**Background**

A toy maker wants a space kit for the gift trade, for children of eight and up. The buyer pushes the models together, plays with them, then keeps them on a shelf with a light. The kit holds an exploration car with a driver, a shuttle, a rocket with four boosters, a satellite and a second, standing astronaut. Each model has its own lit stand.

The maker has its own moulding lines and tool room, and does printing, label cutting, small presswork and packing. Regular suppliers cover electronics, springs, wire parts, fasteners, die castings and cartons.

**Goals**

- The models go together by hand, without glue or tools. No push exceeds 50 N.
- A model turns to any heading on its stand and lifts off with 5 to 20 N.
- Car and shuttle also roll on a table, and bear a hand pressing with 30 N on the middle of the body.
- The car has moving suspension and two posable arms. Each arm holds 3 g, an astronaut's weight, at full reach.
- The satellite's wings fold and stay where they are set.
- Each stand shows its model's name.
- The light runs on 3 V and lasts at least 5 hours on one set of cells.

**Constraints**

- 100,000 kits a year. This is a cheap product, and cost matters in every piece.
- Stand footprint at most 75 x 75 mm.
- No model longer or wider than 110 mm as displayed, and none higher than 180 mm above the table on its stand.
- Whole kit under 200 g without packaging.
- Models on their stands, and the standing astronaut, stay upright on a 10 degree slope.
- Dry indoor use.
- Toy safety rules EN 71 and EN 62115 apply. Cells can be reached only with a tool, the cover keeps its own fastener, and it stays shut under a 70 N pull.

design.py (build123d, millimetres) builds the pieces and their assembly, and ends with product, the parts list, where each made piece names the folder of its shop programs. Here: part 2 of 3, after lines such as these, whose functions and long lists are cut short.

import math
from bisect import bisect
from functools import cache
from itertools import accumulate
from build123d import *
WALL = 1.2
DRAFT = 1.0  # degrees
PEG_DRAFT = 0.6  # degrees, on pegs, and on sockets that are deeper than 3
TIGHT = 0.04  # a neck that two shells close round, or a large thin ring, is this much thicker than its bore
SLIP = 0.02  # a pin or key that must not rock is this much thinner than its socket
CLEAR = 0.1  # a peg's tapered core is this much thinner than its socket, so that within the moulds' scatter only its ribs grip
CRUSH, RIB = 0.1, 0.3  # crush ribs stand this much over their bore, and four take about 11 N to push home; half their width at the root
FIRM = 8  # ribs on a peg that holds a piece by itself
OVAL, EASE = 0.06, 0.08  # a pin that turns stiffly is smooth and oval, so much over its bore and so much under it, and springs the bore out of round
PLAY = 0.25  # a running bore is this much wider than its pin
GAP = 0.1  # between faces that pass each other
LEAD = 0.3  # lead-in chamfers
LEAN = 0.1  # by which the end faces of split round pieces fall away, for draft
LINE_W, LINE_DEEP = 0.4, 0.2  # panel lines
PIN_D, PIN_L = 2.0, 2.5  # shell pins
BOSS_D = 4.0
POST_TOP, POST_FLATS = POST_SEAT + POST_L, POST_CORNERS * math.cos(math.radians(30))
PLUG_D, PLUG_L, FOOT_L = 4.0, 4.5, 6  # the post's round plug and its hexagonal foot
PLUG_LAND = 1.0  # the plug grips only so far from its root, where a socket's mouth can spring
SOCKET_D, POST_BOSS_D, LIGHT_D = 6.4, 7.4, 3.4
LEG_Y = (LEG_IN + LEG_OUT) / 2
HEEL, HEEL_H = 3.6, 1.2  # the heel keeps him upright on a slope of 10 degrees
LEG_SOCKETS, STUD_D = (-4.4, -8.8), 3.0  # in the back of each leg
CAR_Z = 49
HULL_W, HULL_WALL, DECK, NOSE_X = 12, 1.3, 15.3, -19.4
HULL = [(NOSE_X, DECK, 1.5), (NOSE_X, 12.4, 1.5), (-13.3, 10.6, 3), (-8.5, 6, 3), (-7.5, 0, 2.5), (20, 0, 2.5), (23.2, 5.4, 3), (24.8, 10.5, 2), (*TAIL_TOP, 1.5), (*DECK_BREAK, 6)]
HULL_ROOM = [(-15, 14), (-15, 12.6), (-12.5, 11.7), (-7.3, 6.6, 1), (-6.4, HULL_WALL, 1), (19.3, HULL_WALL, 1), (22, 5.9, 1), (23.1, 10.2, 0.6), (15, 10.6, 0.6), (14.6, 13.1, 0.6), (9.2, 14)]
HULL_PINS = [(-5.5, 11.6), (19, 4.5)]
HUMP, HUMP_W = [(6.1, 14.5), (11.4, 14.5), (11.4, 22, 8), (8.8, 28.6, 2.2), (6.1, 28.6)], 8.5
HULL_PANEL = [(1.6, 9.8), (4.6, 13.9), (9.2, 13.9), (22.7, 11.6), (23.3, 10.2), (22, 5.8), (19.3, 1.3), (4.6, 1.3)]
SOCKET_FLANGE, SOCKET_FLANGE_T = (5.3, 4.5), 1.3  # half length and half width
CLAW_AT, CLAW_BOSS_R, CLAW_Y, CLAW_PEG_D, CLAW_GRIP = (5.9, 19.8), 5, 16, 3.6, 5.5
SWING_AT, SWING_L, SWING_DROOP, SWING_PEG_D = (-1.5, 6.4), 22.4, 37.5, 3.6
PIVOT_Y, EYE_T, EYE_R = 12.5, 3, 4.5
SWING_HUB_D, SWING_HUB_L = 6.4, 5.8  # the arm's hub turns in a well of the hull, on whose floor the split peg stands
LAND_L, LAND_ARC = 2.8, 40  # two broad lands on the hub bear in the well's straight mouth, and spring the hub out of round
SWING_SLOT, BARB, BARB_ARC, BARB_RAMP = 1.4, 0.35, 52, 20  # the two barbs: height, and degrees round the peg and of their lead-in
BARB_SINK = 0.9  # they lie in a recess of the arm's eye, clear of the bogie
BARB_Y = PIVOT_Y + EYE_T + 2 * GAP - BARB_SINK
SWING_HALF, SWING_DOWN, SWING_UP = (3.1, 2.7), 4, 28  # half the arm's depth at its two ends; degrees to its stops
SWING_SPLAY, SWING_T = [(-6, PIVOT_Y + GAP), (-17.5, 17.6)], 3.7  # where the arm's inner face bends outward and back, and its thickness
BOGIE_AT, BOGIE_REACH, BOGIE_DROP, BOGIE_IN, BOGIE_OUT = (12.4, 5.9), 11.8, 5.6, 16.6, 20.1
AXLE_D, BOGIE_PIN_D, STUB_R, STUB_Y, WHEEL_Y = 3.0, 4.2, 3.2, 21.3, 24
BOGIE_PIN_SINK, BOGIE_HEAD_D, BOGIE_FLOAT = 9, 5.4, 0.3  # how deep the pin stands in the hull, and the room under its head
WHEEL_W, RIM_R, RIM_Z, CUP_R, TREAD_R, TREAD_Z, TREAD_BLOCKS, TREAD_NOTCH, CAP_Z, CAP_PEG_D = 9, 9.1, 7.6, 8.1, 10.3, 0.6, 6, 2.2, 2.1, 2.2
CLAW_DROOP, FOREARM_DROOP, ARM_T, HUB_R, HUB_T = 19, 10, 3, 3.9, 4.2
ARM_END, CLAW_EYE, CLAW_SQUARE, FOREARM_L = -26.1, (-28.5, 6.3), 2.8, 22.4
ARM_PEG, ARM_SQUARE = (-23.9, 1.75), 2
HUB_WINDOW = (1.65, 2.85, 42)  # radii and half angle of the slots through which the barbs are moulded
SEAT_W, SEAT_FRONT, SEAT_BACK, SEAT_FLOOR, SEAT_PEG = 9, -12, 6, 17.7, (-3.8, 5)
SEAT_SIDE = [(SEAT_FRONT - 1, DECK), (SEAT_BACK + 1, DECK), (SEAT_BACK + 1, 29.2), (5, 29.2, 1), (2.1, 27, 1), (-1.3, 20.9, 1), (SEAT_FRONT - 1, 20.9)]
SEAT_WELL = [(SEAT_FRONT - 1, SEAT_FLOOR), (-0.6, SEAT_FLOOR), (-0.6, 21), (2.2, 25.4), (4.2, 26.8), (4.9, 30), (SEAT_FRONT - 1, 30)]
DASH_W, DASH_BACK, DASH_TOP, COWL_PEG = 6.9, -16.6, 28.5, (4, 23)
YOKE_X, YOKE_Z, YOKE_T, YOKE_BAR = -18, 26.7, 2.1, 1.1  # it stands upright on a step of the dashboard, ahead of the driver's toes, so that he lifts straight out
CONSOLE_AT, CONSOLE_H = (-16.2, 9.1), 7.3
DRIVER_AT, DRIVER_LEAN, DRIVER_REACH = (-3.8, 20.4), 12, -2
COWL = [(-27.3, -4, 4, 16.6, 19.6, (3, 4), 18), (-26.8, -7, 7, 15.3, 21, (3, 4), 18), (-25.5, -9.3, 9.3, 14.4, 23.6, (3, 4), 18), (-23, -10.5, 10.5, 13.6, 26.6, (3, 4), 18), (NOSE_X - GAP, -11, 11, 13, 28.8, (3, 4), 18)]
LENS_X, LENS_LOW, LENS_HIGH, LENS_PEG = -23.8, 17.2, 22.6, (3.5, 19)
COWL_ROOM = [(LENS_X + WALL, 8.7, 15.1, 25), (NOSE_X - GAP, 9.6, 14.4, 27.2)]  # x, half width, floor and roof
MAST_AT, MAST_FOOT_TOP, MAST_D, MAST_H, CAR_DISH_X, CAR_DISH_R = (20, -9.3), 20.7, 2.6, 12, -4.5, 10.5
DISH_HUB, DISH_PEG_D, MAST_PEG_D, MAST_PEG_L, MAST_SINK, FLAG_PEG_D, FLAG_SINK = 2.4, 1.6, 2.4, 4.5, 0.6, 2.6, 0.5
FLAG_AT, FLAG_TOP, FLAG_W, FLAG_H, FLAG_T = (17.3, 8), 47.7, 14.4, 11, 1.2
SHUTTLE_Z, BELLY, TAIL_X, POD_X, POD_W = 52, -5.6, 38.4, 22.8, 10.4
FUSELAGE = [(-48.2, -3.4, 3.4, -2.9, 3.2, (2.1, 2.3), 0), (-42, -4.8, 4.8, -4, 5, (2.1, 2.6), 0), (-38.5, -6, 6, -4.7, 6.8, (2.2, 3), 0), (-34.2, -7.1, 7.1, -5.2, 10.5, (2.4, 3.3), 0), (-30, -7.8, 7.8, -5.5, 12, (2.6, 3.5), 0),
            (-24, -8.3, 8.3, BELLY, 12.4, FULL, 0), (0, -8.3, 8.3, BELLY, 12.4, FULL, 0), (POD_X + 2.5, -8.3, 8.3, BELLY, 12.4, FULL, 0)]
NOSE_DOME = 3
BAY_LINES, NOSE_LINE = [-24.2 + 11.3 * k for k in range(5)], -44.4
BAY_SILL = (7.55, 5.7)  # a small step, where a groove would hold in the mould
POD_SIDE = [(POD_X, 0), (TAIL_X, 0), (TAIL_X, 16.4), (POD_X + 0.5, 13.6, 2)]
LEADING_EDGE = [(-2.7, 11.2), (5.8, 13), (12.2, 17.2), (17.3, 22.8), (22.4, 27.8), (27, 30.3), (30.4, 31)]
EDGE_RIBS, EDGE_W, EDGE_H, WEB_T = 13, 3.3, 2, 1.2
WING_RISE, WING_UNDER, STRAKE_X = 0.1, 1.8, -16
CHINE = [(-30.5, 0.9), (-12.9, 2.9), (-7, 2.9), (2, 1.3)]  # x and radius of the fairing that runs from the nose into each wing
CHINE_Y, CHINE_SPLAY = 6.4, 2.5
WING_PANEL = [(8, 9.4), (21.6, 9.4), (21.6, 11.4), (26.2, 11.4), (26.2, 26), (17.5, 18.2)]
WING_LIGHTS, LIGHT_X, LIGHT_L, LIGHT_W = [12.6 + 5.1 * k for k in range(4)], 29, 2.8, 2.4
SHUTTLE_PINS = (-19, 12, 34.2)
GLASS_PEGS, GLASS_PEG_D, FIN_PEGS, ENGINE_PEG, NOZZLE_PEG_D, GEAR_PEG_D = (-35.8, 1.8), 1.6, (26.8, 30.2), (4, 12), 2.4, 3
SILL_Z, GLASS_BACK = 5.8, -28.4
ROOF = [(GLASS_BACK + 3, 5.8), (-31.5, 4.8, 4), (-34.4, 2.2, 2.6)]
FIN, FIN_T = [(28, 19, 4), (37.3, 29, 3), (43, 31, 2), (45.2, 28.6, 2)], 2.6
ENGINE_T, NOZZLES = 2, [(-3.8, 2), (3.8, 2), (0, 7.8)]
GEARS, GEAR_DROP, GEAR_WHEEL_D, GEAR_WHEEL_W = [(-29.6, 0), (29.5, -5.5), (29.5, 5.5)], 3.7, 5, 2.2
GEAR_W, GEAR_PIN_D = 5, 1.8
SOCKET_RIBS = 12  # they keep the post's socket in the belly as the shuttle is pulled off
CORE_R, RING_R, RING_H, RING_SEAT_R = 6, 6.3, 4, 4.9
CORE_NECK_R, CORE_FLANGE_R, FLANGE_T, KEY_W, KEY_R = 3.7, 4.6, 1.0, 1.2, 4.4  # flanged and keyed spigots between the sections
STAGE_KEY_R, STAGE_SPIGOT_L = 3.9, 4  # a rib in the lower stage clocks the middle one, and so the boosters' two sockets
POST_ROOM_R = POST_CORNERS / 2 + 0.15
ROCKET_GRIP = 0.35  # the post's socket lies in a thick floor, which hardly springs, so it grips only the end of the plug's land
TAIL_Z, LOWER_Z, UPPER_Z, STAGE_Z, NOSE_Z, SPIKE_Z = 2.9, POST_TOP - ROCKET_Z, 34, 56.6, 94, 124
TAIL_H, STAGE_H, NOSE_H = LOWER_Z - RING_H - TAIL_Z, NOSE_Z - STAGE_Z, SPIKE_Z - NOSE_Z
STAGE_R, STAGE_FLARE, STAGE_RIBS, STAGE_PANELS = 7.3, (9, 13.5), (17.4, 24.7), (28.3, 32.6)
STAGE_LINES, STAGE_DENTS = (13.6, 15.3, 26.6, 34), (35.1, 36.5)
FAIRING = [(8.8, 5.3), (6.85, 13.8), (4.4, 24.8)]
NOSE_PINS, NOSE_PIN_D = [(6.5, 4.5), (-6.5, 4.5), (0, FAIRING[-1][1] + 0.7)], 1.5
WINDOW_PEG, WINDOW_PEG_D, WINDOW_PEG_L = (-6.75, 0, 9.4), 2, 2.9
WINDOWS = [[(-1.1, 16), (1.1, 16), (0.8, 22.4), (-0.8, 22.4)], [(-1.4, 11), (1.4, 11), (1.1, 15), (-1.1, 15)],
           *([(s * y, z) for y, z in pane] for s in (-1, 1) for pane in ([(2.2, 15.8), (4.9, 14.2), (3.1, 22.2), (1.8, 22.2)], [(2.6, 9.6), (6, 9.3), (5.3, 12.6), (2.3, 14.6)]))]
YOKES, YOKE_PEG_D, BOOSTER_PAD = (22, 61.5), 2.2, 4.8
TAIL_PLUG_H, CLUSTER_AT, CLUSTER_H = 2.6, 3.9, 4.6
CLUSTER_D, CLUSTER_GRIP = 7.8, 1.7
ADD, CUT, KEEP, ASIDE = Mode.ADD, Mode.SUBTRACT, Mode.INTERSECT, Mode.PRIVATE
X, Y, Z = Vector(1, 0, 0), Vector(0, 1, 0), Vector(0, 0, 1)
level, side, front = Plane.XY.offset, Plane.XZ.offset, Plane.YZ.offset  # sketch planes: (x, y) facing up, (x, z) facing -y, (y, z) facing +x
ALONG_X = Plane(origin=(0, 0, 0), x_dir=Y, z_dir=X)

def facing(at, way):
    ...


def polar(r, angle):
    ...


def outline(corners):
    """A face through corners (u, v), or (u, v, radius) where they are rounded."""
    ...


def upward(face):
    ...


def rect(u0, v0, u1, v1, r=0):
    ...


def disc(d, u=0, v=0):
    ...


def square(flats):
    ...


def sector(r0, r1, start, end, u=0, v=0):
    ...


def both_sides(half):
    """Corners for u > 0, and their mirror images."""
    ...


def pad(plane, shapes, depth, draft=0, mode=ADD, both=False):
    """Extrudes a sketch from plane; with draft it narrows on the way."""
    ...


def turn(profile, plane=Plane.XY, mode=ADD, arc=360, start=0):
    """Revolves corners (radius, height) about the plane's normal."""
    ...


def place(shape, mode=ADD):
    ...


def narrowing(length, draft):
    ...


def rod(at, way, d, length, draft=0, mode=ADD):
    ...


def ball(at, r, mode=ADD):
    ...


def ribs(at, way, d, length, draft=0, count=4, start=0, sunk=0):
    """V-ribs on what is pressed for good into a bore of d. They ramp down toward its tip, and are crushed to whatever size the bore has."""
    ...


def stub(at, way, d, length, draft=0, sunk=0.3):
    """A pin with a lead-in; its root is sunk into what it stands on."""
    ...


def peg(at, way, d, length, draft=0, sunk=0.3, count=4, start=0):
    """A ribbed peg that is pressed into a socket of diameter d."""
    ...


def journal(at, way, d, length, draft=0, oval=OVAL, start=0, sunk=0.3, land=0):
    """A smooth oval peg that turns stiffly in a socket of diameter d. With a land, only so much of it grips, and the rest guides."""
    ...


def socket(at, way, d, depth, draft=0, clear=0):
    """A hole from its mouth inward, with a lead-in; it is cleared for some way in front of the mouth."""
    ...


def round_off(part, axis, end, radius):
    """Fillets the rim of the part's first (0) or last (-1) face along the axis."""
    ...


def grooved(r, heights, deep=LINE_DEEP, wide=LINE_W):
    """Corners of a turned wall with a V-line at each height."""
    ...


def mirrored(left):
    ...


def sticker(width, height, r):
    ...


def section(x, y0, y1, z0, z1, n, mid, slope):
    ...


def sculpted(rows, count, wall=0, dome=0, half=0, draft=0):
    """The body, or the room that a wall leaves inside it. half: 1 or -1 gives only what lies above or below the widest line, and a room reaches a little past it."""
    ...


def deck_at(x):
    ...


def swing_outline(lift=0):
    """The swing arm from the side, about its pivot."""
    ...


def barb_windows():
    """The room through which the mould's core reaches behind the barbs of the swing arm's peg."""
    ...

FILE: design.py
def hull_half():
    """The left half, without what differs between the sides."""
    claw, swing, bogie, room = Pos(CLAW_AT), Pos(SWING_AT), (BOGIE_AT[0], -PIVOT_Y, BOGIE_AT[1]), HULL_W - HULL_WALL
    well, shelf, (flange, _) = PIVOT_Y - SWING_HUB_L - 2 * GAP, HULL_WALL + SOCKET_FLANGE_T, SOCKET_FLANGE
    stem, barb, root = SWING_PEG_D / 2 - GAP / 2, BARB_Y - well, (SWING_AT[0], -well, SWING_AT[1])
    with BuildPart() as hump:
        pad(side(0), outline(HUMP), HUMP_W, DRAFT)
        fillet([e for e in hump.faces().sort_by(Axis.Y)[0].edges() if e.center().X > 8.3 and e.center().Z > 16], 1.8)
    with BuildPart() as arch:  # over the swing arm, with a lug under it: their ends are its two stops
        pad(side(room), sector(EYE_R + 0.4, 6.3, 15, 175, *SWING_AT), 2.9)
        pad(side(room), sector(EYE_R + 0.4, 6.1, 245, 310, *SWING_AT), 4)
        pad(side(room), [swing * swing_outline(lift - SWING_DROOP) for lift in (-SWING_DOWN, SWING_UP)], 5, mode=CUT)
    with BuildPart() as part:
        pad(side(0), outline(HULL), HULL_W, DRAFT)
        round_off(part, Axis.Y, 0, 1.1)
        pad(side(HULL_W), outline(HULL_PANEL), 0.3, 45)
        add([hump.part, arch.part])
        turn([(0, 0), (CLAW_BOSS_R, 0), (CLAW_BOSS_R - narrowing(CLAW_Y, DRAFT), CLAW_Y, 0.8), (0, CLAW_Y)], facing((CLAW_AT[0], 0, CLAW_AT[1]), -Y))
        pad(side(room), sector(4.6, 6, 26, 154, *BOGIE_AT), 2.9)  # its ends stop the bogie
        pad(side(room), [disc(8.6, *SWING_AT), disc(7, *BOGIE_AT)], PIVOT_Y - room)
        pad(side(0), outline(HULL_ROOM), room, DRAFT, CUT)
        pad(side(0), claw * disc(2 * (CLAW_BOSS_R - HULL_WALL)), CLAW_Y - CLAW_GRIP, DRAFT, CUT)
        socket((CLAW_AT[0], -CLAW_Y, CLAW_AT[1]), Y, CLAW_PEG_D, CLAW_GRIP + 0.5, PEG_DRAFT)
        rod((BOGIE_AT[0], -room, BOGIE_AT[1]), Y, BOGIE_PIN_D + 2 * WALL, room - PIVOT_Y + BOGIE_PIN_SINK + WALL, PEG_DRAFT)
        socket(bogie, Y, BOGIE_PIN_D, BOGIE_PIN_SINK, PEG_DRAFT)
        for x, z in HULL_PINS:
            rod((x, -room, z), Y, BOSS_D + 0.3, room, PEG_DRAFT)
        pad(side(room), rect(-flange - 1.8, 0.8, flange + WALL, shelf + WALL), 0.3 - room, PEG_DRAFT)  # a pocket that keys the post socket's flange
        pad(side(0), rect(-flange - 2 * SLIP, HULL_WALL, flange + 2 * SLIP, shelf), room, PEG_DRAFT, CUT)
        rod((0, 0, -1), Z, SOCKET_D - TIGHT, shelf + 1, mode=CUT)
        pad(side(room), outline([(-7.4, 0.8), (2.9, 0.8), (2.9, 10.8, 4.3), (-3.7, 10.8), (-3.7, 12.2), (-7.8, 12.2)]), well - WALL - room, PEG_DRAFT)  # the well
        for depth, draft in ((LAND_L, 0), (PIVOT_Y - well, PEG_DRAFT)):
            socket((SWING_AT[0], -PIVOT_Y, SWING_AT[1]), Y, SWING_HUB_D, depth, draft)
        stub(root, -Y, 2 * (stem + narrowing(barb, PEG_DRAFT)), barb + 0.6, PEG_DRAFT)  # split peg; its long limbs bend by 1.4 % as the arm goes on
        ramp = 0.5 / math.tan(math.radians(BARB_RAMP))
        for angle in (0, 180):
            turn([(0.9, barb), (SWING_PEG_D / 2 + BARB, barb), (SWING_PEG_D / 2 + BARB, barb + 0.2), (SWING_PEG_D / 2 + BARB - 0.5, barb + 0.2 + ramp), (0.9, barb + 0.2 + ramp)], Plane(origin=root, x_dir=X, z_dir=-Y), arc=BARB_ARC, start=angle - BARB_ARC / 2)
        pad(side(well + barb + 2), swing * rect(-SWING_SLOT / 2, -2.4, SWING_SLOT / 2, 2.4), -barb - 2, PEG_DRAFT, CUT)
        add(barb_windows(), mode=CUT)
        peg((SEAT_PEG[0], -SEAT_PEG[1], DECK), Z, STUD_D, 2.2, sunk=0.5, count=FIRM)
        peg((CONSOLE_AT[0], -CONSOLE_AT[1], DECK), Z, PIN_D, 2.4, sunk=0.5)
    return part.part


def make_left_hull():
    with BuildPart() as part:
        add(hull_half())
        for x, z in HULL_PINS:
            socket((x, 0, z), -Y, PIN_D, PIN_L + 0.4)
        socket((*MAST_AT, deck_at(MAST_AT[0]) - MAST_SINK), -Z, PIN_D, 3.2, clear=2)
    return part.part


def make_right_hull():
    with BuildPart() as part:
        add(mirrored(hull_half()))
        for x, z in HULL_PINS:
            peg((x, 0, z), -Y, PIN_D, PIN_L)
        rod((*FLAG_AT, deck_at(FLAG_AT[0]) - FLAG_SINK), Z, 3.8, 2, mode=CUT)
        socket((*FLAG_AT, deck_at(FLAG_AT[0]) - FLAG_SINK), -Z, FLAG_PEG_D, 3.2)
    return part.part


def make_car_socket():  # the hull's halves clamp its shank, and its flange is keyed in their pockets
    low, (x, y) = POST_TOP - CAR_Z, SOCKET_FLANGE
    with BuildPart() as part:
        pad(level(HULL_WALL + SLIP), rect(-x, -y, x, y, 0.5), SOCKET_FLANGE_T - 2 * SLIP)
        turn([(0, HULL_WALL + SLIP), (SOCKET_D / 2, HULL_WALL + SLIP), (SOCKET_D / 2, 0), (SOCKET_D / 2 - narrowing(-low, PEG_DRAFT), low), (0, low)])
        socket((0, 0, low), Z, PLUG_D, -low + 0.5, PEG_DRAFT)
    return part.part


def seat_hollow():
    """The room that the seat leaves for the hull's cross tube."""
    r = CLAW_BOSS_R + 0.15
    with BuildPart() as part:
        pad(side(0), outline([(CLAW_AT[0] - r - 0.2, DECK - 1), (CLAW_AT[0] - r, CLAW_AT[1] + r, r - 0.1), (12, CLAW_AT[1] + r), (12, DECK - 1)]), SEAT_W + 1, both=True)
    return part.part


def make_seat():
    with BuildPart() as part:
        pad(level(DECK), rect(SEAT_FRONT, -SEAT_W, SEAT_BACK + 0.15, SEAT_W, 1), 15, DRAFT)
        pad(side(0), outline(SEAT_SIDE), SEAT_W + 1, mode=KEEP, both=True)
        place(pad(side(0), outline(SEAT_WELL), SEAT_W, mode=ASIDE, both=True) & pad(level(31), rect(-20, 1.25 - SEAT_W, 10, SEAT_W - 1.25), -15, DRAFT, ASIDE), CUT)
        add(seat_hollow(), mode=CUT)
        pad(level(DECK), rect(DASH_BACK - 1, -DASH_W + 0.2, SEAT_FRONT + 1, DASH_W - 0.2), DRIVER_AT[1] - HEEL - 2 * GAP - DECK)  # footwell
        dash = pad(level(DECK), rect(NOSE_X, -DASH_W, DASH_BACK, DASH_W, 0.5), 14, PEG_DRAFT, ASIDE)
        place(dash & pad(front(NOSE_X - 1), outline(both_sides([(DASH_W + 1, DECK), (DASH_W + 1, 25), (2.5, DASH_TOP, 5)])), 5, mode=ASIDE))
        for s in (-1, 1):
            socket((SEAT_PEG[0], s * SEAT_PEG[1], DECK), Z, STUD_D, SEAT_FLOOR - DECK)
            peg((DRIVER_AT[0] + LEG_SOCKETS[0], s * LEG_Y, SEAT_FLOOR), Z, STUD_D, 2.7)  # studs for the driver's legs
            socket((NOSE_X + GAP, s * COWL_PEG[0], COWL_PEG[1]), X, PIN_D, 3, clear=0.3)
        pad(level(YOKE_Z - YOKE_BAR), rect(YOKE_X, -DASH_W - 1, DASH_BACK + 1, DASH_W + 1), 4, mode=CUT)
        rod((NOSE_X, 0, YOKE_Z), X, PIN_D, 3, mode=CUT)
    return part.part


def make_console():
    with BuildPart() as part:
        pad(level(0), rect(-3.05, -2, 3.05, 2, 0.6), CONSOLE_H, 1.5)
        round_off(part, Axis.Z, -1, 0.3)
        turn([(0, CONSOLE_H), (1.3, CONSOLE_H), (1.25, CONSOLE_H + 0.8), (1, CONSOLE_H + 0.8), (0.92, CONSOLE_H + 5.5, 0.6), (0, CONSOLE_H + 5.5)], facing((-1.5, 0, 0), Z))
        socket((0, 0, 0), Z, PIN_D, 2.9)
    return part.part


def make_steering_yoke():
    """From the face of the dashboard's step."""
    with BuildPart() as part:
        pad(front(0), outline(both_sides([(5.6, -YOKE_BAR, 1.2), (5.6, 3.6, 1.1), (3.2, 3.6, 1.1), (3.2, YOKE_BAR, 0.5)])), YOKE_T)
        round_off(part, Axis.X, -1, 0.6)
        peg((0, 0, 0), -X, PIN_D, YOKE_X - NOSE_X, count=FIRM)
    return part.part


@cache
def cowl_body():
    return sculpted(COWL, 14)


def lens_zone(gap):
    return pad(front(LENS_X), rect(-12, LENS_LOW + gap, 12, LENS_HIGH - gap), -5, -DRAFT, ASIDE)


def make_cowl():
    back = NOSE_X - GAP
    with BuildPart() as part:
        add(cowl_body())
        rim = Face(Wire(section(back, *(v + math.copysign(0.15, v - c) for v, c in zip(COWL[-1][1:5], (0, 0, COWL[-1][6], COWL[-1][6]))), *COWL[-1][5:], 0)))
        place(extrude(rim, 0.9, dir=-X, mode=ASIDE) & pad(front(NOSE_X), rect(-12, LENS_HIGH + 1, 12, 31), -2, mode=ASIDE))  # raised rim
        add(lens_zone(0), mode=CUT)
        loft([front(x) * outline(both_sides([(w, low, 3), (w, high, 6)])) for x, w, low, high in COWL_ROOM], mode=CUT)
        for s in (-1, 1):
            rod((LENS_X + WALL, s * COWL_PEG[0], COWL_PEG[1]), X, 3.2, back - LENS_X - WALL + GAP, DRAFT)
            peg((back + GAP, s * COWL_PEG[0], COWL_PEG[1]), X, PIN_D, PIN_L)
            socket((LENS_X, s * LENS_PEG[0], LENS_PEG[1]), X, PIN_D, WALL + 0.1)
    return part.part


def make_headlamp():
    with BuildPart() as part:
        add(cowl_body())
        add(lens_zone(0.05), mode=KEEP)
        pad(front(LENS_X + 1), rect(-9.6, 10, 9.6, 30), -6, mode=KEEP)
        for s in (-1, 1):
            peg((LENS_X, s * LENS_PEG[0], LENS_PEG[1]), X, PIN_D, WALL + 0.6, count=FIRM)
    return part.part


def make_bogie():
    """From its pivot on the car's middle plane, as on the left."""
    beam, inner = BOGIE_OUT - BOGIE_IN, BOGIE_IN - PIVOT_Y - GAP
    with BuildPart() as part:
        pad(side(BOGIE_IN), outline(both_sides([(4.4, -2.8, 1), (BOGIE_REACH - 1.6, -BOGIE_DROP - 2), (BOGIE_REACH + 2, -BOGIE_DROP + 1.6), (7, 3.2, 1)])), beam)
        turn([(0, 0), (4.2, 0), (4.1, beam + 0.5, 0.4), (0, beam + 0.5)], side(BOGIE_IN))
        pad(side(BOGIE_IN), disc(8.4), -inner, DRAFT)
        pad(side(BOGIE_IN), rect(-6.2, -1, 6.2, 1), -inner, DRAFT)  # meets the ends of the hull's arch
        for s in (-1, 1):
            rod((s * BOGIE_REACH, -BOGIE_IN, -BOGIE_DROP), -Y, 2 * STUB_R, STUB_Y - BOGIE_IN, DRAFT)
            socket((s * BOGIE_REACH, -STUB_Y, -BOGIE_DROP), Y, AXLE_D, 3)
        rod((0, -BOGIE_OUT - 0.5, 0), Y, BOGIE_HEAD_D + 0.4, 1.2 + BOGIE_FLOAT, mode=CUT)
        rod((0, -BOGIE_OUT, 0), Y, BOGIE_PIN_D + PLAY + narrowing(2 * (BOGIE_OUT - PIVOT_Y), PEG_DRAFT), BOGIE_OUT - PIVOT_Y, PEG_DRAFT, CUT)
    return part.part


def make_bogie_pin():
    """It bottoms in the hull, so that its head leaves the bogie free and takes none of the wheels' leverage."""
    shank, head = BOGIE_OUT - 0.7 - PIVOT_Y, BOGIE_HEAD_D / 2
    with BuildPart() as part:
        turn([(0, 0.3), (BOGIE_PIN_D / 2, 0.3), (BOGIE_PIN_D / 2, shank), (head, shank), (head, shank + 1.4, 0.5), (0, shank + 1.4)])
        stub((0, 0, 0), -Z, BOGIE_PIN_D - SLIP, BOGIE_PIN_SINK, PEG_DRAFT)
        ribs((0, 0, 0), -Z, BOGIE_PIN_D, BOGIE_PIN_SINK / 3, PEG_DRAFT, FIRM)
    return part.part


def make_swing_arm():
    """From its pivot on the car's middle plane, as on the left, pointing to -x."""
    (x0, y0), (x1, y1) = SWING_SPLAY
    with BuildPart() as part:
        pad(side(y0), swing_outline(), STUB_Y - y0, DRAFT)
        pad(level(0), outline([(1, -y0), (x0, -y0), (x1, -y1), (-30, -y1), (-30, -STUB_Y), (x1 + 1, -STUB_Y), (x0 + 1, -y0 - SWING_T), (-3, -y0 - EYE_T), (1, -y0 - EYE_T)]), 4, mode=KEEP, both=True)
        pad(side(y0), disc(2 * EYE_R), EYE_T)
        rod((-SWING_L, -y1, 0), -Y, 2 * STUB_R, STUB_Y - y1)
        turn([(0, 0), (STUB_R, 0), (STUB_R - 0.1, 0.9, 0.6), (0, 0.9)], facing((-SWING_L, -y1, 0), Y))
        turn([(0, 0.9), (1, 0.9), (0.9, 1.4, 0.4), (0, 1.4)], facing((-SWING_L, -y1, 0), Y))
        stub((0, -PIVOT_Y, 0), Y, SWING_HUB_D - EASE, SWING_HUB_L, PEG_DRAFT)
        pad(side(y0), [sector(SWING_HUB_D / 2 - RIB, (SWING_HUB_D + OVAL) / 2, angle - LAND_ARC / 2, angle + LAND_ARC / 2) for angle in (90, 270)], -LAND_L)
        rod((0, GAP - BARB_Y, 0), -Y, SWING_PEG_D + 2 * BARB + 0.5, EYE_T, mode=CUT)
        bore = SWING_HUB_L + GAP + EYE_T - BARB_SINK
        socket((0, SWING_HUB_L - PIVOT_Y, 0), -Y, SWING_PEG_D + 2 * narrowing(bore, PEG_DRAFT), bore, PEG_DRAFT)
        socket((-SWING_L, -STUB_Y, 0), Y, AXLE_D, 3)
    return part.part


def make_axle():
    """The wheel's pieces lie along z, outward from the wheel's inner face."""
    stub = STUB_Y - WHEEL_Y
    with BuildPart() as part:
        turn([(0, stub), (STUB_R - 0.1, stub), (6, -0.9), (6, -2 * GAP), (AXLE_D / 2, -2 * GAP), (AXLE_D / 2, CAP_Z), (0, CAP_Z)])
        peg((0, 0, stub), -Z, AXLE_D, 2.7, count=FIRM)
        peg((0, 0, CAP_Z), Z, CAP_PEG_D, 1.6, count=FIRM)
    return part.part


def make_wheel():
    bore, hub = (AXLE_D + PLAY) / 2, CAP_Z - 2 * GAP
    with BuildPart() as part:
        turn([(bore, 0), (CUP_R - narrowing(RIM_Z, PEG_DRAFT), 0, 0.5), (CUP_R, RIM_Z), (RIM_R, RIM_Z), (RIM_R, WHEEL_W, 0.4), (7.15, WHEEL_W, 0.3), (6.2, WALL, 0.6), (4.4, WALL), (4.3, hub), (bore, hub)])
        ribs((0, 0, RIM_Z), -Z, 2 * CUP_R + SLIP, 3, PEG_DRAFT, count=6)
        for angle in (90, 210, 330):  # pairs of ribs
            for offset in (-0.95, 0.95):
                pad(Plane(Rot(0, 0, angle) * side(offset).location), outline([(5.2, 1), (7.3, 1), (7.3, 7.6), (6.7, 7.6)]), 0.4, both=True)
    return part.part


def tread_notches():
    return [sector(RIM_R + 0.1, 11, angle - 4.5, angle + 4.5) for angle in range(0, 360, 360 // TREAD_BLOCKS)]


def make_tread():
    width, step = RIM_Z - TREAD_Z, 360 / TREAD_BLOCKS
    with BuildPart() as part:
        rod((0, 0, RIM_Z), -Z, 2 * RIM_R, width, PEG_DRAFT)
        for k in range(TREAD_BLOCKS):
            loft([level(z) * sector(8.5, r, k * step - half, k * step + half) for z, r, half in ((RIM_Z, TREAD_R, 23), (TREAD_Z, TREAD_R - 0.15, 22))], ruled=True)
        pad(level(RIM_Z), tread_notches(), -TREAD_NOTCH, mode=CUT)
        socket((0, 0, RIM_Z), -Z, 2 * CUP_R + SLIP, width + 0.1, PEG_DRAFT)
    return part.part


def make_hub_cap():
    with BuildPart() as part:
        turn([(0, 0), (3, 0), (3, 2.6, 0.4), (0, 2.6)])
        socket((0, 0, 0), Z, CAP_PEG_D, 1.7)
    return part.part


def hub_windows():
    r0, r1, half = HUB_WINDOW
    return [sector(r0, r1, a - half - CLAW_DROOP, a + half - CLAW_DROOP) for a in (0, 180)]


def make_left_upper_arm():
    """From its pivot on the car's middle plane, pointing to -x."""
    face, grip = CLAW_Y + GAP, CLAW_GRIP + 2 * GAP
    stem = CLAW_PEG_D / 2 - narrowing(grip, PEG_DRAFT) - 0.05
    with BuildPart() as part:
        pad(side(face), outline([(-6.5, -0.3, 0.8), (-6.5, 3.9, 0.8), (ARM_END, 3.9, 0.8), (ARM_END, -0.3, 0.8)]), ARM_T)
        round_off(part, Axis.Y, 0, 0.5)
        pad(side(face), outline([(-3, -0.4), (-3, 2.3), (-7, 2.9), (-7, 0.2)]), ARM_T - 0.6)
        turn([(0, 0), (HUB_R, 0), (HUB_R - 0.08, HUB_T, 0.5), (0, HUB_T)], side(face))
        pad(side(face), hub_windows(), HUB_T, -PEG_DRAFT, CUT)
        journal((0, -face, 0), Y, CLAW_PEG_D, grip + 1.1, PEG_DRAFT, start=90 + CLAW_DROOP, sunk=0.01)  # split peg, whose limbs press outward and end in two barbs
        for angle in (0, 180):
            turn([(1, grip), (stem + 0.35, grip), (stem + 0.35, grip + 0.25), (stem - 0.35, grip + 1.1), (1, grip + 1.1)], Plane(origin=(0, -face, 0), x_dir=X, z_dir=Y), arc=64, start=angle - 32 + CLAW_DROOP)
        pad(side(face - grip - 1.2), Rot(0, 0, -CLAW_DROOP) * rect(-0.65, -3, 0.65, 3), grip + 1.2, DRAFT, CUT)
        pad(side(face), Pos(ARM_PEG) * square(ARM_SQUARE - SLIP), -2.3, PEG_DRAFT)
        ribs((ARM_PEG[0], -face, ARM_PEG[1]), Y, ARM_SQUARE, 2.2)
    return part.part


def make_right_upper_arm():
    return mirrored(make_left_upper_arm())


def make_left_elbow():
    """In the upper arm's coordinates, from the forearm's eye."""
    face, (x, z) = CLAW_Y + GAP, CLAW_EYE
    with BuildPart() as part:
        pad(side(face), outline([(-2, -0.3 - z, 0.4), (ARM_PEG[0] + 2.3 - x, -0.3 - z, 1.2), (ARM_PEG[0] + 2.3 - x, 3.8 - z, 1.2), (2, 3.8 - z), (2, 3, 0.6), (-2, 3, 0.6)]), -2.5)
        pad(side(face), rect(-2, -0.3 - z, ARM_END - GAP / 2 - x, 3.1 - z, 0.4), ARM_T)
        pad(side(face), Rot(0, 0, FOREARM_DROOP) * square(CLAW_SQUARE - SLIP), ARM_T - 0.4, PEG_DRAFT)
        ribs((0, -face, 0), -Y, CLAW_SQUARE, ARM_T - 0.5, start=FOREARM_DROOP)
        pad(side(face), Pos(ARM_PEG[0] - x, ARM_PEG[1] - z) * square(ARM_SQUARE), -2.5, mode=CUT)
    return part.part


def make_right_elbow():
    return mirrored(make_left_elbow())


def make_claw():
    """The forearm, from its square eye; z runs outward from its inner face."""
    with BuildPart() as part:
        pad(level(0), rect(-17.6, -1.55, -2, 1.55, 0.6), ARM_T)
        round_off(part, Axis.Z, -1, 0.5)
        pad(level(0), rect(-2.6, -2.6, 2.6, 2.6, 0.4), ARM_T)
        pad(level(0), [rect(-FOREARM_L, -1, -17, 1), disc(6, -FOREARM_L)], ARM_T - 0.6)
        pad(level(0), [square(CLAW_SQUARE), disc(3.2, -FOREARM_L), Pos(-FOREARM_L, 0) * outline([(0, -0.9), (0, 0.9), (-4, 1.5), (-4, -1.5)])], ARM_T, mode=CUT)
        pad(level(0), [rect(x, -0.45, x + 6.3, 0.45, 0.2) for x in (-16.7, -9.5)], ARM_T - WALL, mode=CUT)  # cored from inside, with a rib between
    return part.part


def mast_foot_sole():
    """What lies under the sloping deck, from the foot's top."""
    sole = [(x, deck_at(MAST_AT[0] + x) - 0.1 - MAST_FOOT_TOP) for x in (-20, 20)]
    with BuildPart() as part:
        pad(side(0), outline([*sole, (20, -30), (-20, -30)]), 20, both=True)
    return part.part


def make_mast_foot():
    with BuildPart() as part:
        pad(level(-9), rect(-3.15, -2.9, 3.15, 2.9, 0.6), 7.7, 1.5)
        round_off(part, Axis.Z, -1, 0.3)
        add(mast_foot_sole(), mode=CUT)
        rod((0, 0, -1.3), Z, 4.3, 1.3)
        peg((0, 0, deck_at(MAST_AT[0]) - MAST_SINK - MAST_FOOT_TOP), -Z, PIN_D, 2.3, sunk=1.2, count=FIRM)
        socket((0, 0, 0), -Z, MAST_PEG_D, MAST_PEG_L, PEG_DRAFT)
    return part.part


def make_mast():
    """From the top of its foot."""
    with BuildPart() as part:
        rod((0, 0, 0), Z, MAST_D, MAST_H)
        journal((0, 0, 0), -Z, MAST_PEG_D, MAST_PEG_L, PEG_DRAFT, OVAL / 3)
        rod((0, 0, MAST_H), -Z, 3.7, 3.4)
        ball((0, 0, MAST_H), 1.95)
        turn([(0, 0), (1.8, 0), (1.8, 2), (1.5, 2), (1.5, -CAR_DISH_X), (0, -CAR_DISH_X)], facing((0, 0, MAST_H), -X))
        peg((CAR_DISH_X, 0, MAST_H), -X, DISH_PEG_D, 4.9)
    return part.part


def make_car_dish():
    with BuildPart() as part:
        turn([(0, 0), (2, 0), (6.5, 0.7, 14), (CAR_DISH_R, 2.1), (CAR_DISH_R, 3, 0.3), (6.3, 1.8, 14), (2, 1.15), (1.9, DISH_HUB), (0, DISH_HUB)])
        socket((0, 0, 0), Z, DISH_PEG_D, DISH_HUB + GAP)
    return part.part


def make_dish_feed():
    with BuildPart() as part:
        turn([(0, 0), (1.65, 0), (1.7, 3.1), (3.25, 3.1, 0.3), (3.25, 4.2, 0.4), (1.25, 4.2), (1.12, 11.8, 0.5), (0, 11.8)])
        socket((0, 0, 0), Z, DISH_PEG_D, 2.8)
    return part.part


def make_flag():
    """From its seat in the deck."""
    top = FLAG_TOP - deck_at(FLAG_AT[0]) + FLAG_SINK
    with BuildPart() as part:
        turn([(0, 0), (1.75, 0), (1.7, 6.6, 0.4), (1.05, 6.6), (1.05, top + 0.3, 0.8), (0, top + 0.3)])
        pad(side(0), rect(0, top - FLAG_H, FLAG_W, top, 0.3), FLAG_T / 2, both=True)
        peg((0, 0, 0), -Z, FLAG_PEG_D, 2.8)
    return part.part


def make_flag_sticker():
    return sticker(FLAG_W - 2, FLAG_H - 1, 0.5)


# ---------------------------------------------------------------- Shuttle
@cache
def fuselage(half, wall=0):
    return sculpted(FUSELAGE, 30, wall, NOSE_DOME, half, 1.5)


def leading_edge():
    """The inner line of the right wing's blue edge."""
    return Edge.make_spline([Vector(p) for p in LEADING_EDGE])


def wing_plan():
    edge, (x0, y0), (x1, y1) = leading_edge(), LEADING_EDGE[0], LEADING_EDGE[-1]
    plan = outline([(x1, y1), (x1, y1 + EDGE_W), (33.8, y1 + EDGE_W, 3), (36.8, 6), (STRAKE_X, 6), (x0 - 0.65, y0 + EDGE_W - 0.1), (x0, y0), (x1 - 5, 10)])
    edges = [e for e in plan.edges() if all((v.center() - Vector(x1 - 5, 10)).length > 0.01 for v in e.vertices())]
    return upward(Face(Wire([edge, *edges])))


def wing_skin(way):
    """Both wings' upper or lower skins, rounded off at the strake and the tip."""
    with BuildPart() as part:
        pad(level(0), wing_plan(), 5 if way > 0 else -WING_UNDER)
        if way > 0:
            add(above_wing(1), mode=CUT)
        rim = max((f for f in part.faces() if f.normal_at().Z * way > 0.9), key=lambda f: f.area).edges()
        fillet([e for e in rim if e.center().X > LEADING_EDGE[-1][0] + 0.1 or (e.center().X < LEADING_EDGE[0][0] - 1 and e.center().Y > 7)], 1.1)
    return [part.part, part.part.mirror(Plane.XZ)]


def web_plan(gap):
    """The blue plate between the wings' skins, with a gap all round."""
    edge, width = leading_edge(), 2 + gap
    outer = [edge @ (k / EDGE_RIBS) + (edge % (k / EDGE_RIBS)).cross(-Z) * (0.6 + gap) for k in range(EDGE_RIBS)]
    inner = [edge @ (k / EDGE_RIBS) + (edge % (k / EDGE_RIBS)).cross(Z) * width for k in range(EDGE_RIBS - 2)]
    outer[0], inner[0] = (p + (edge % 0) * (0.5 - gap) for p in (outer[0], inner[0]))
    bar, back = LIGHT_X - 2.2 - gap, LEADING_EDGE[-1][0] + 1 + gap
    half = [(bar, 27.4 - gap), *((p.X, p.Y) for p in [*inner[::-1], *outer]), (back - 1.3, 31.6 + gap), (back - 1.3, 30.4 + gap), (back, 30.4 + gap)]
    return outline([*half, *((x, -y) for x, y in reversed(half))])


def wing_top():
    """The plane of the right wing's upper face, which rises from the leading edge."""
    a, b = (Vector(*LEADING_EDGE[k], EDGE_H - GAP) for k in (0, -1))
    return Plane(origin=a, x_dir=b - a, z_dir=Z - (b - a).normalized().cross(Z) * WING_RISE)


def above_wing(s):
    room = wing_top() * Solid.make_box(120, 80, 10, Plane((-40, -50, 0)))
    return room if s > 0 else room.mirror(Plane.XZ)


def wing_lights(grow):
    return [Pos(LIGHT_X, s * y) * rect(-LIGHT_L / 2 - grow, -LIGHT_W / 2 - grow, LIGHT_L / 2 + grow, LIGHT_W / 2 + grow, 0.3) for y in WING_LIGHTS for s in (-1, 1)]


def pod_top(x):
    (x0, z0), (x1, z1) = POD_SIDE[3][:2], POD_SIDE[2]
    return z0 + (x - x0) * (z1 - z0) / (x1 - x0)


def pod(wall):
    """The engine pods above the wing, or the room in them."""
    lengthwise = [(POD_X + wall, -wall), (TAIL_X - 2 * wall, -wall), (TAIL_X - 2.3 * wall, pod_top(TAIL_X - 2.3 * wall) - wall), (POD_X + 0.5 + wall, pod_top(POD_X + wall) - wall, 2 - wall)]
    ends = [front(x) * outline(both_sides([(POD_W - wall, -wall), (POD_W - 0.5 - wall, top - 2.6 - wall / 2, 3 - wall), (4.2, top + 0.6 - wall)])) for x in (POD_X - 1, TAIL_X + 1) for top in [pod_top(x)]]
    plan = outline([(POD_X - 0.3 + wall, -POD_W - 0.3 + wall, 2.6), (TAIL_X + 2, -POD_W - 0.3 + wall), (TAIL_X + 2, POD_W + 0.3 - wall), (POD_X - 0.3 + wall, POD_W + 0.3 - wall, 2.6)])
    return pad(side(0), outline(lengthwise), POD_W + 1, mode=ASIDE, both=True) & loft(ends, ruled=True, mode=ASIDE) & pad(level(-2), plan, 20, DRAFT, ASIDE)


def cockpit(grow=0):
    """The notch round the roof in which the glazing stands."""
    with BuildPart() as part:
        pad(level(SILL_Z - grow), rect(-46, -11, GLASS_BACK + grow, 11), 10, -DRAFT)
        roof = [(x + grow, y - grow * 0.8, *(r - grow for r in radius)) for x, y, *radius in ROOF]
        pad(level(SILL_Z - grow), outline([*roof, *((x, -y, *r) for x, y, *r in reversed(roof))]), 10, DRAFT, CUT)
    return part.part


def panel_lines(half, stations):
    """Cutters for the lines that run round the fuselage."""
    slabs = [Solid.make_box(LINE_W, 30, 20, Plane((x - LINE_W / 2, -15, low if half > 0 else -20))) for x, low in stations]
    return [s for slab in slabs for s in slab.cut(fuselage(half, LINE_DEEP)).solids()]


def chines(half):
    """The upper or lower halves of the two fairings."""
    x0, (line, r) = CHINE[0][0], CHINE[1]
    profile = [(0, 0), (CHINE[0][1], 0), *grooved(r, [line - x0]), *((r, x - x0) for x, r in CHINE[2:]), (0, CHINE[-1][0] - x0)]
    right = turn(profile, Plane(Pos(x0, CHINE_Y, 0) * Rot(0, 0, CHINE_SPLAY) * ALONG_X.location), ASIDE, 180, 0 if half > 0 else 180)
    return [right, right.mirror(Plane.XZ)]

def make_shuttle_top():
    first, last = BAY_LINES[0], BAY_LINES[-1]
    with BuildPart() as skin:
        add(fuselage(1))
        add(panel_lines(1, [(NOSE_LINE, -1), *((x, -1 if x == BAY_LINES[1] else BAY_SILL[1]) for x in BAY_LINES)]), mode=CUT)
        pad(front(first), [rect(s * BAY_SILL[0], BAY_SILL[1], s * 12, 8) for s in (-1, 1)], last - first, mode=CUT)  # the bay doors' sills, and the seam between them
        place(pad(front(first), rect(-LINE_W / 2, 10, LINE_W / 2, 14), last - first, mode=ASIDE) - fuselage(1, LINE_DEEP), CUT)
    with BuildPart() as part:
        add(wing_skin(1))
        pad(side(0), outline([(LIGHT_X + 2, 4.4), (38, 0.9), (38, 6), (LIGHT_X + 2, 6)]), 40, mode=CUT, both=True)  # trailing edge
        panel = pad(level(1), outline(WING_PANEL), 5, mode=ASIDE) - Pos(0, 0, LINE_DEEP) * above_wing(1)
        add([panel, panel.mirror(Plane.XZ)])
        add(chines(1))
        add(skin.part)
        add(pod(0))
        add(cockpit(), mode=CUT)
        place(fuselage(1, WALL) - cockpit(WALL), CUT)
        add(pod(WALL), mode=CUT)
        pad(level(0), web_plan(GAP), WEB_T / 2 + 0.05, mode=CUT)
        pad(level(0), wing_lights(0), 5, mode=CUT)
        for x in SHUTTLE_PINS:
            rod((x, 0, (pod_top(x) if x > POD_X else 12.4) - 0.7), -Z, BOSS_D + 0.3, (pod_top(x) if x > POD_X else 12.4) - 0.7, DRAFT)
            socket((x, 0, 0), Z, PIN_D, PIN_L + 0.4)
        pad(side(0), outline([(x, pod_top(x) - drop) for x, drop in ((POD_X + 1, 1.2), (POD_X + 1, 3.6), (SHUTTLE_PINS[-1], 4.2), (SHUTTLE_PINS[-1], 0.7))]), 1.9, both=True)  # keel for the fin's pegs
        for x in FIN_PEGS:
            socket((x, 0, pod_top(x) - 0.3), -Z, PIN_D, 2.6, clear=1)
        for s in (-1, 1):
            socket((TAIL_X, s * ENGINE_PEG[0], ENGINE_PEG[1]), -X, PIN_D, 2.9)
            socket((GLASS_PEGS[0], s * GLASS_PEGS[1], SILL_Z), -Z, GLASS_PEG_D, WALL + 0.1)
    return part.part


def make_shuttle_belly():
    with BuildPart() as skin:
        add(fuselage(-1))
        add(panel_lines(-1, [(NOSE_LINE, 0), (BAY_LINES[1] + 0.5, 0)]), mode=CUT)
    with BuildPart() as part:
        add(wing_skin(-1))
        add(chines(-1))
        add(skin.part)
        pad(level(0), rect(POD_X, -POD_W, TAIL_X, POD_W, 1.6), BELLY - GAP, 2)
        add(fuselage(-1, WALL), mode=CUT)
        pad(level(0), rect(POD_X + WALL, WALL - POD_W, TAIL_X - WALL, POD_W - WALL, 0.6), BELLY + WALL, 2, CUT)
        pad(level(0), web_plan(GAP), -WEB_T / 2 - 0.05, mode=CUT)
        for x in SHUTTLE_PINS:
            rod((x, 0, BELLY + 0.6), Z, BOSS_D, -BELLY - 0.6, DRAFT)
            peg((x, 0, 0), Z, PIN_D, PIN_L)
        rod((0, 0, BELLY + 0.6), Z, SOCKET_D + 2 * WALL, 3.4, DRAFT)
        socket((0, 0, BELLY + 0.2), Z, SOCKET_D, 2.7, clear=1)
        for x, y in GEARS:
            rod((x, y, BELLY + 0.7), Z, GEAR_PEG_D + 2.1, 3.2, DRAFT)
            socket((x, y, BELLY), Z, GEAR_PEG_D, 2.9, clear=1)
    return part.part


def make_wing_edges():
    """Both ribbed edges on one plate, which is shut in between the shells, with the studs that show through the wings."""
    edge, step = leading_edge(), 1 / EDGE_RIBS
    rib = lambda less: Wire([Edge.make_line((GAP, EDGE_H - less), (GAP, less - EDGE_H)), Edge.make_line((GAP, less - EDGE_H), (EDGE_W - EDGE_H, less - EDGE_H)),
                             Edge.make_three_point_arc((EDGE_W - EDGE_H, less - EDGE_H), (EDGE_W - less, 0), (EDGE_W - EDGE_H, EDGE_H - less)), Edge.make_line((EDGE_W - EDGE_H, EDGE_H - less), (GAP, EDGE_H - less))])
    stations = [(step * (k + t), less) for k in range(EDGE_RIBS) for t, less in ((0.06 * (k == 0), 0.3), (0.14, 0), (0.86, 0))] + [(1 - 0.13 * step / 1.05, 0.02)]
    right = Solid.make_loft([Plane(origin=edge @ u, x_dir=(edge % u).cross(-Z), z_dir=edge % u) * rib(less) for u, less in stations[:-2] + [(1 - 0.25 * step, 0)]], ruled=True)
    with BuildPart() as part:
        pad(level(-WEB_T / 2), web_plan(0), WEB_T)
        add([right, right.mirror(Plane.XZ)])
        for k, light in enumerate(wing_lights(-SLIP)):
            place(pad(level(0), light, 5, mode=ASIDE) - above_wing(1 if k % 2 else -1))
    return part.part


def make_glazing():
    with BuildPart() as part:
        add(fuselage(1))
        add(Pos(-0.05, 0, 0) * cockpit(), mode=KEEP)
        pad(level(0), rect(-38.9, -10, 0, 10), 15, mode=KEEP)
        bars = [pad(Plane(Pos(-30, 0, 0) * Rot(0, 0, a) * side(0).location), rect(-12, SILL_Z + 0.5, -2, 14), LINE_W / 2, mode=ASIDE, both=True) for a in (-78, -38, 0, 38, 78)]
        add([s for bar in bars for s in bar.cut(fuselage(1, LINE_DEEP)).solids()], mode=CUT)
        for s in (-1, 1):
            peg((GLASS_PEGS[0], s * GLASS_PEGS[1], SILL_Z), -Z, GLASS_PEG_D, 1.8)
    return part.part


def make_fin():
    root = [(x, pod_top(x) + 0.05) for x in (38.4, POD_X + 1.6)]
    with BuildPart() as blade:
        pad(side(0), outline([*root, (POD_X + 2.2, 15.4, 1), *FIN]), FIN_T / 2)
        fillet([e for e in blade.faces().sort_by(Axis.Y)[0].edges() if e.bounding_box().max.Z > pod_top(TAIL_X) + 1], 0.7)
    with BuildPart() as part:
        add([blade.part, blade.part.mirror(Plane.XZ)])
        for x in FIN_PEGS:
            peg((x, 0, pod_top(x) - 0.3), -Z, PIN_D, 2.4, sunk=1, count=FIRM)
    return part.part


def make_engine_plate():
    """From the shuttle's tail face."""
    with BuildPart() as part:
        pad(front(0), outline(both_sides([(8, -1.5, 2), (8.2, 14.6, 2)])), ENGINE_T)
        for s in (-1, 1):
            rod((ENGINE_T, s * 6, 13.2), X, 2.3, 2.2)
            turn([(0, 0), (1.8, 0), (1.7, 2.4, 0.4), (0.55, 2.4), (0.5, 3.8), (0, 3.8)], facing((ENGINE_T, s * 6, 9.6), X))
            peg((0, s * ENGINE_PEG[0], ENGINE_PEG[1]), -X, PIN_D, 2.6)
        for y, z in NOZZLES:
            socket((ENGINE_T, y, z), -X, NOZZLE_PEG_D, ENGINE_T)
    return part.part


def make_main_nozzle():
    rings = [corner for r, z in ((2.45, 2.3), (2.72, 3.3), (2.94, 4.3), (3.12, 5.3)) for corner in ((r, z), (r + 0.14, z + 0.1))]
    with BuildPart() as part:
        turn([(0, 0), (1.8, 0), (2.2, 1.4), *rings, (3.3, 6.8), (2.4, 6.8), (2.1, 4.2), (1, 2.2), (0, 2.2)])
        peg((0, 0, 0), -Z, NOZZLE_PEG_D, ENGINE_T - GAP, count=FIRM)
    return part.part


def make_shuttle_socket():
    """From the belly."""
    drop = SHUTTLE_Z + BELLY - POST_TOP
    with BuildPart() as part:
        turn([(0, -drop), (SOCKET_D / 2, -drop, 0.4), (SOCKET_D / 2 + 0.3, -drop + 2.5), (SOCKET_D / 2 + 0.35, -0.1), (0, -0.1)])
        peg((0, 0, -0.1), Z, SOCKET_D, 2.8, count=SOCKET_RIBS)
        socket((0, 0, -drop), Z, PLUG_D, PLUG_L + 0.4, PEG_DRAFT)
    return part.part


def make_gear_leg():
    """From the belly."""
    fork = GEAR_WHEEL_W / 2 + 0.15
    with BuildPart() as part:
        pad(side(0), outline([(-1.8, -0.12), (-1.8, -GEAR_DROP - 1.8, 1.7), (1.8, -GEAR_DROP - 1.8, 1.7), (1.8, -0.12)]), GEAR_W / 2, both=True)
        pad(front(0), rect(-fork, -8, fork, -GEAR_DROP + GEAR_WHEEL_D / 2 + 0.2), 3, mode=CUT, both=True)
        peg((0, 0, -0.12), Z, GEAR_PEG_D, 2.7)
        rod((0, -4, -GEAR_DROP), Y, GEAR_PIN_D, 8, mode=CUT)
    return part.part


def make_gear_wheel():
    half, bore = GEAR_WHEEL_W / 2, (GEAR_PIN_D - CLEAR + PLAY) / 2
    with BuildPart() as part:
        turn([(bore, -half), (GEAR_WHEEL_D / 2, -half, 0.7), (GEAR_WHEEL_D / 2, half, 0.7), (bore, half)])
    return part.part


def make_gear_pin():
    """Smooth where the wheel runs, and ribbed in the fork's two cheeks."""
    r, half, seat = (GEAR_PIN_D - CLEAR) / 2, GEAR_W / 2, GEAR_WHEEL_W / 2
    end = [(r, seat), (r - SLIP, half - 0.2), (r - 0.2, half), (0, half)]
    with BuildPart() as part:
        turn([*end, *((u, -v) for u, v in reversed(end))])
        for s in (-1, 1):
            ribs((0, 0, s * (GEAR_WHEEL_W / 2 + GAP)), Z * s, GEAR_PIN_D, (GEAR_W - GEAR_WHEEL_W) / 2 - LEAD - GAP)
    return part.part


# ---------------------------------------------------------------- Rocket
def spigot(z, way, start=0.0):
    """Corners of a flanged neck that leaves a section at z, from its root to its end."""
    return [(r, z + way * (start + h)) for r, h in ((CORE_NECK_R + TIGHT / 2, 0), (CORE_NECK_R + TIGHT / 2, WALL + 0.05), (CORE_FLANGE_R, WALL + 0.1), (CORE_FLANGE_R, WALL + FLANGE_T))]


def end_wall(z, way, r_in, r_out):
    """Corners of the wall with which a split section closes round a neck, from inside to outside."""
    return [(r_in, z + way * (WALL + 0.04 * (r_in - CORE_NECK_R))), (CORE_NECK_R, z + way * WALL), (CORE_NECK_R, z), (r_out, z + way * 0.04 * (r_out - CORE_NECK_R))]


def keys(z, way, half=False):
    """Two lugs on a neck, which lie in the seam of the section that closes round it."""
    for s in (-1, 1):
        pad(level(z), rect(-KEY_W / 2, s * (CORE_NECK_R - 0.3), 0 if half else KEY_W / 2, s * KEY_R), way * (WALL + 0.25))


def keyways(z, way):
    pad(level(z), rect(-KEY_W / 2 - 0.03, -KEY_R - GAP, 1, KEY_R + GAP), way * (WALL + 0.2), mode=CUT)


def half_turn(profile, mode=ADD):
    """The half on the -x side."""
    return turn(profile, mode=mode, arc=180, start=90)


def twin_pins(z, y, r, d=1.4):
    """A peg on one side and a socket on the other, so that two like halves go together."""
    for s in (-1, 1):
        place(rod((0, s * y, z), -X, d + 1.9, r, -DRAFT, ASIDE) & rod((0, 0, z - 5), Z, 2 * r, 10, mode=ASIDE))
    peg((0, y, z), X, d, 2)
    socket((0, -y, z), -X, d, 2.3)


def make_tail_half():
    room = CORE_R - WALL
    with BuildPart() as part:
        half_turn([*end_wall(0, 1, room, CORE_R), *end_wall(TAIL_H, -1, room, CORE_R)[::-1]])
        keyways(0, 1)
        keyways(TAIL_H, -1)
        twin_pins(TAIL_H / 2, 4.3, CORE_R - 0.3, 1.2)
    return part.part


def make_tail_plug():
    """From the tail's lower face."""
    with BuildPart() as part:
        turn([(POST_ROOM_R, -TAIL_PLUG_H), (CORE_R - 0.7, LEAN - TAIL_PLUG_H, 0.5), (CORE_R - 0.4, -0.08), *spigot(0, 1), (POST_ROOM_R, WALL + FLANGE_T + LEAN), (POST_ROOM_R + 0.05, -1)])
        keys(-0.05, 1)
        socket((0, 0, -TAIL_PLUG_H), Z, CLUSTER_D, CLUSTER_GRIP)
    return part.part


def make_engine_cluster():
    """Four bells round a sleeve through which the post passes; from the plug's lower face."""
    with BuildPart() as part:
        rod((0, 0, -CLUSTER_H), Z, CLUSTER_D + 0.3, CLUSTER_H, DRAFT)
        peg((0, 0, 0), Z, CLUSTER_D, CLUSTER_GRIP)
        for x in (-CLUSTER_AT, CLUSTER_AT):
            for y in (-CLUSTER_AT, CLUSTER_AT):
                turn([(0, -CLUSTER_H), (2.55, -CLUSTER_H), (2.45, -2.4, 3), (1.7, -0.1), (0, -0.1)], facing((x, y, 0), Z))
                rod((x, y, -CLUSTER_H), Z, 3.1, 2.8, 10, CUT)
        rod((0, 0, -CLUSTER_H), Z, 2 * POST_ROOM_R + 0.1, 8, PEG_DRAFT, CUT)
    return part.part


def make_stage_ring():
    with BuildPart() as part:
        turn([(RING_SEAT_R + 0.1, 0), (RING_R, 0, 0.3), (RING_R, RING_H / 2), (RING_R - 0.02, RING_H, 0.3), (RING_SEAT_R + 0.05, RING_H)])
    return part.part


def ring_seat(z, way):
    """Corners of a ring's seat and the flanged neck beyond it."""
    return [(CORE_R, z - way * 0.05), (RING_SEAT_R, z), (RING_SEAT_R, z + way * (RING_H - 0.05)), *spigot(z, way, RING_H)]


def make_lower_stage():
    height, end = UPPER_Z - LOWER_Z, -RING_H - WALL - FLANGE_T - LEAN
    with BuildPart() as part:
        turn([(0, height), (CORE_R - 0.15, height), (CORE_R, height - 0.2), *ring_seat(0, -1), (POST_ROOM_R + 0.1, end), (POST_ROOM_R, 0), (0, 0)])
        keys(0.05 - RING_H, -1)
        socket((0, 0, 0), Z, PLUG_D, PLUG_L + 1.5, PEG_DRAFT)
        rod((0, 0, 0), Z, PLUG_D + 2 * GAP, PLUG_LAND - ROCKET_GRIP, mode=CUT)  # the mouth stands clear of the plug
        socket((0, 0, height), -Z, 2 * (CORE_R - WALL), height - PLUG_L - 0.3, PEG_DRAFT)
        pad(front(STAGE_KEY_R), outline(both_sides([(KEY_W / 2 + 0.06, PLUG_L), (KEY_W / 2 - SLIP, height - 1), (KEY_W / 2 - LEAD, height - 0.4)])), CORE_R - 0.6 - STAGE_KEY_R)
        for s in (-1, 1):
            socket((s * (CORE_R - 0.15), 0, YOKES[0] - LOWER_Z), -X * s, YOKE_PEG_D, 2.55, clear=0.5)
    return part.part


def make_middle_stage():
    height = STAGE_Z - RING_H - UPPER_Z
    end = height + RING_H + WALL + FLANGE_T + LEAN
    with BuildPart() as part:
        turn([(0, 0), (CORE_R - 0.15, 0), (CORE_R, 0.2), *ring_seat(height, 1), (0, end + 0.1)])
        keys(height + RING_H - 0.05, 1)
        peg((0, 0, 0), -Z, 2 * (CORE_R - WALL), STAGE_SPIGOT_L, PEG_DRAFT, start=45)
        turn([(0, -STAGE_SPIGOT_L), (3.7, -STAGE_SPIGOT_L), (3.4, height - 0.5), (2.5, height + 2), (2.4, end - 1), (0, end - 1)], mode=CUT)
        pad(front(0), outline(both_sides([(KEY_W / 2 + LEAD, -STAGE_SPIGOT_L), (KEY_W / 2 + 0.03, LEAD - STAGE_SPIGOT_L), (KEY_W / 2, -0.2)])), CORE_R, mode=CUT)  # keyway
    return part.part


def recess(r, middle, arc):
    """The plan of a shallow panel on the -x half of a tube. An end wall that would hold in the mould runs along the pull."""
    floor = [Vector(polar(r - LINE_DEEP, middle + k * arc / 2)) for k in (-1, 0, 1)]
    ways = [Vector(polar(1, angle if (angle - 180) * k > 0 else 180 + 2 * k)) for k in (-1, 1) for angle in [middle + k * arc / 2]]
    rim = [floor[2], floor[2] + ways[1] * 3, floor[1] * 1.5, floor[0] + ways[0] * 3, floor[0]]
    return upward(Face(Wire([Edge.make_three_point_arc(*floor), *(Edge.make_line(a, b) for a, b in zip(rim, rim[1:]))])))


def make_upper_stage_half():
    room, (flare, flared), top = CORE_R - WALL, STAGE_FLARE, STAGE_H
    with BuildPart() as part:
        half_turn([*end_wall(0, 1, room, CORE_R), (CORE_R, flare), (STAGE_R, flared - 0.3), *grooved(STAGE_R, STAGE_LINES), (STAGE_R, top - 0.15), *spigot(top, 1),
                   (2.6, top + WALL + FLANGE_T + LEAN), (2.6, top - WALL), (STAGE_R - WALL, top - WALL - 0.2), (STAGE_R - WALL, flared), (room, flare + 0.3)])
        keyways(0, 1)
        keys(top - 0.05, 1, half=True)
        for k in range(14):  # flutes; each opens along the mould's pull, so that those near the seam are steps
            flute = Pos(polar(STAGE_R + 0.25, 90 + (k + 0.5) * 180 / 14)) * outline([(0.5, -0.48, 0.47), (0.5, 0.48, 0.47), (-3, 0.56), (-3, -0.56)])
            pad(level(STAGE_RIBS[0]), flute, STAGE_RIBS[1] - STAGE_RIBS[0], mode=CUT)
        for middle in (120, 180, 240):  # panels, and the dents above them
            for (low, high), arc in ((STAGE_PANELS, 48), (STAGE_DENTS, 16)):
                pad(level(low), recess(STAGE_R, middle, arc), high - low, mode=CUT)
        rod((0.9 - CORE_R, 0, YOKES[1] - STAGE_Z), X, BOSS_D + 0.2, 3)
        socket((0.15 - CORE_R, 0, YOKES[1] - STAGE_Z), X, YOKE_PEG_D, 2.8, clear=0.5)
        twin_pins(flare - 1, 3.9, CORE_R - 0.3)
        twin_pins(30, 5.2, STAGE_R - 0.5)
    return part.part


def fairing(less):
    """The nose cone's solid, less so much all round."""
    (r0, z0), (r1, z1), (r2, z2) = FAIRING
    return turn([(0, z0), (r0 - less, z0), (r1 - less, z1), (r2 - less, z2), (0, z2)], mode=ASIDE)


def nose_half():
    (r0, z0), (r2, z2), top = FAIRING[0], FAIRING[-1], NOSE_H
    with BuildPart() as part:
        half_turn([*end_wall(0, 1, r0 - WALL, r0 - 0.2), (r0, 0.6), *FAIRING, (r2 - 0.25, z2 + 0.05), (2.5, top - 0.08), (1, top), (1, top - WALL), (1.8, top - WALL - 0.05), *((r - WALL, z) for r, z in FAIRING[::-1])])
        keyways(0, 1)
        for y, z in NOSE_PINS[:2]:
            place(rod((0, y, z), -X, 3.4, 7, -DRAFT, ASIDE) & rod((0, 0, 0), Z, 2 * r0 - 0.8, 10, mode=ASIDE))
        place(rod((0, *NOSE_PINS[2]), -X, 3.4, 5, -DRAFT, ASIDE) & turn([(0, z2 - 2), (r2 - 0.3, z2 - 2), (r2 - 0.6, z2), (2, top - 0.5), (0, top - 0.5)], mode=ASIDE))
    return part.part


def panes(gap=0):
    faces = [outline([(y, z, 0.35) for y, z in pane]) for pane in WINDOWS]
    return [Face(face.outer_wire().offset_2d(-gap)) for face in faces] if gap else faces


def make_left_nose():
    with BuildPart() as part:
        add(nose_half())
        pad(front(-1), panes(), -9, mode=CUT)
        peg(WINDOW_PEG, X, WINDOW_PEG_D, WINDOW_PEG_L)
        for y, z in NOSE_PINS:
            socket((0, y, z), -X, NOSE_PIN_D, 2.3)
    return part.part
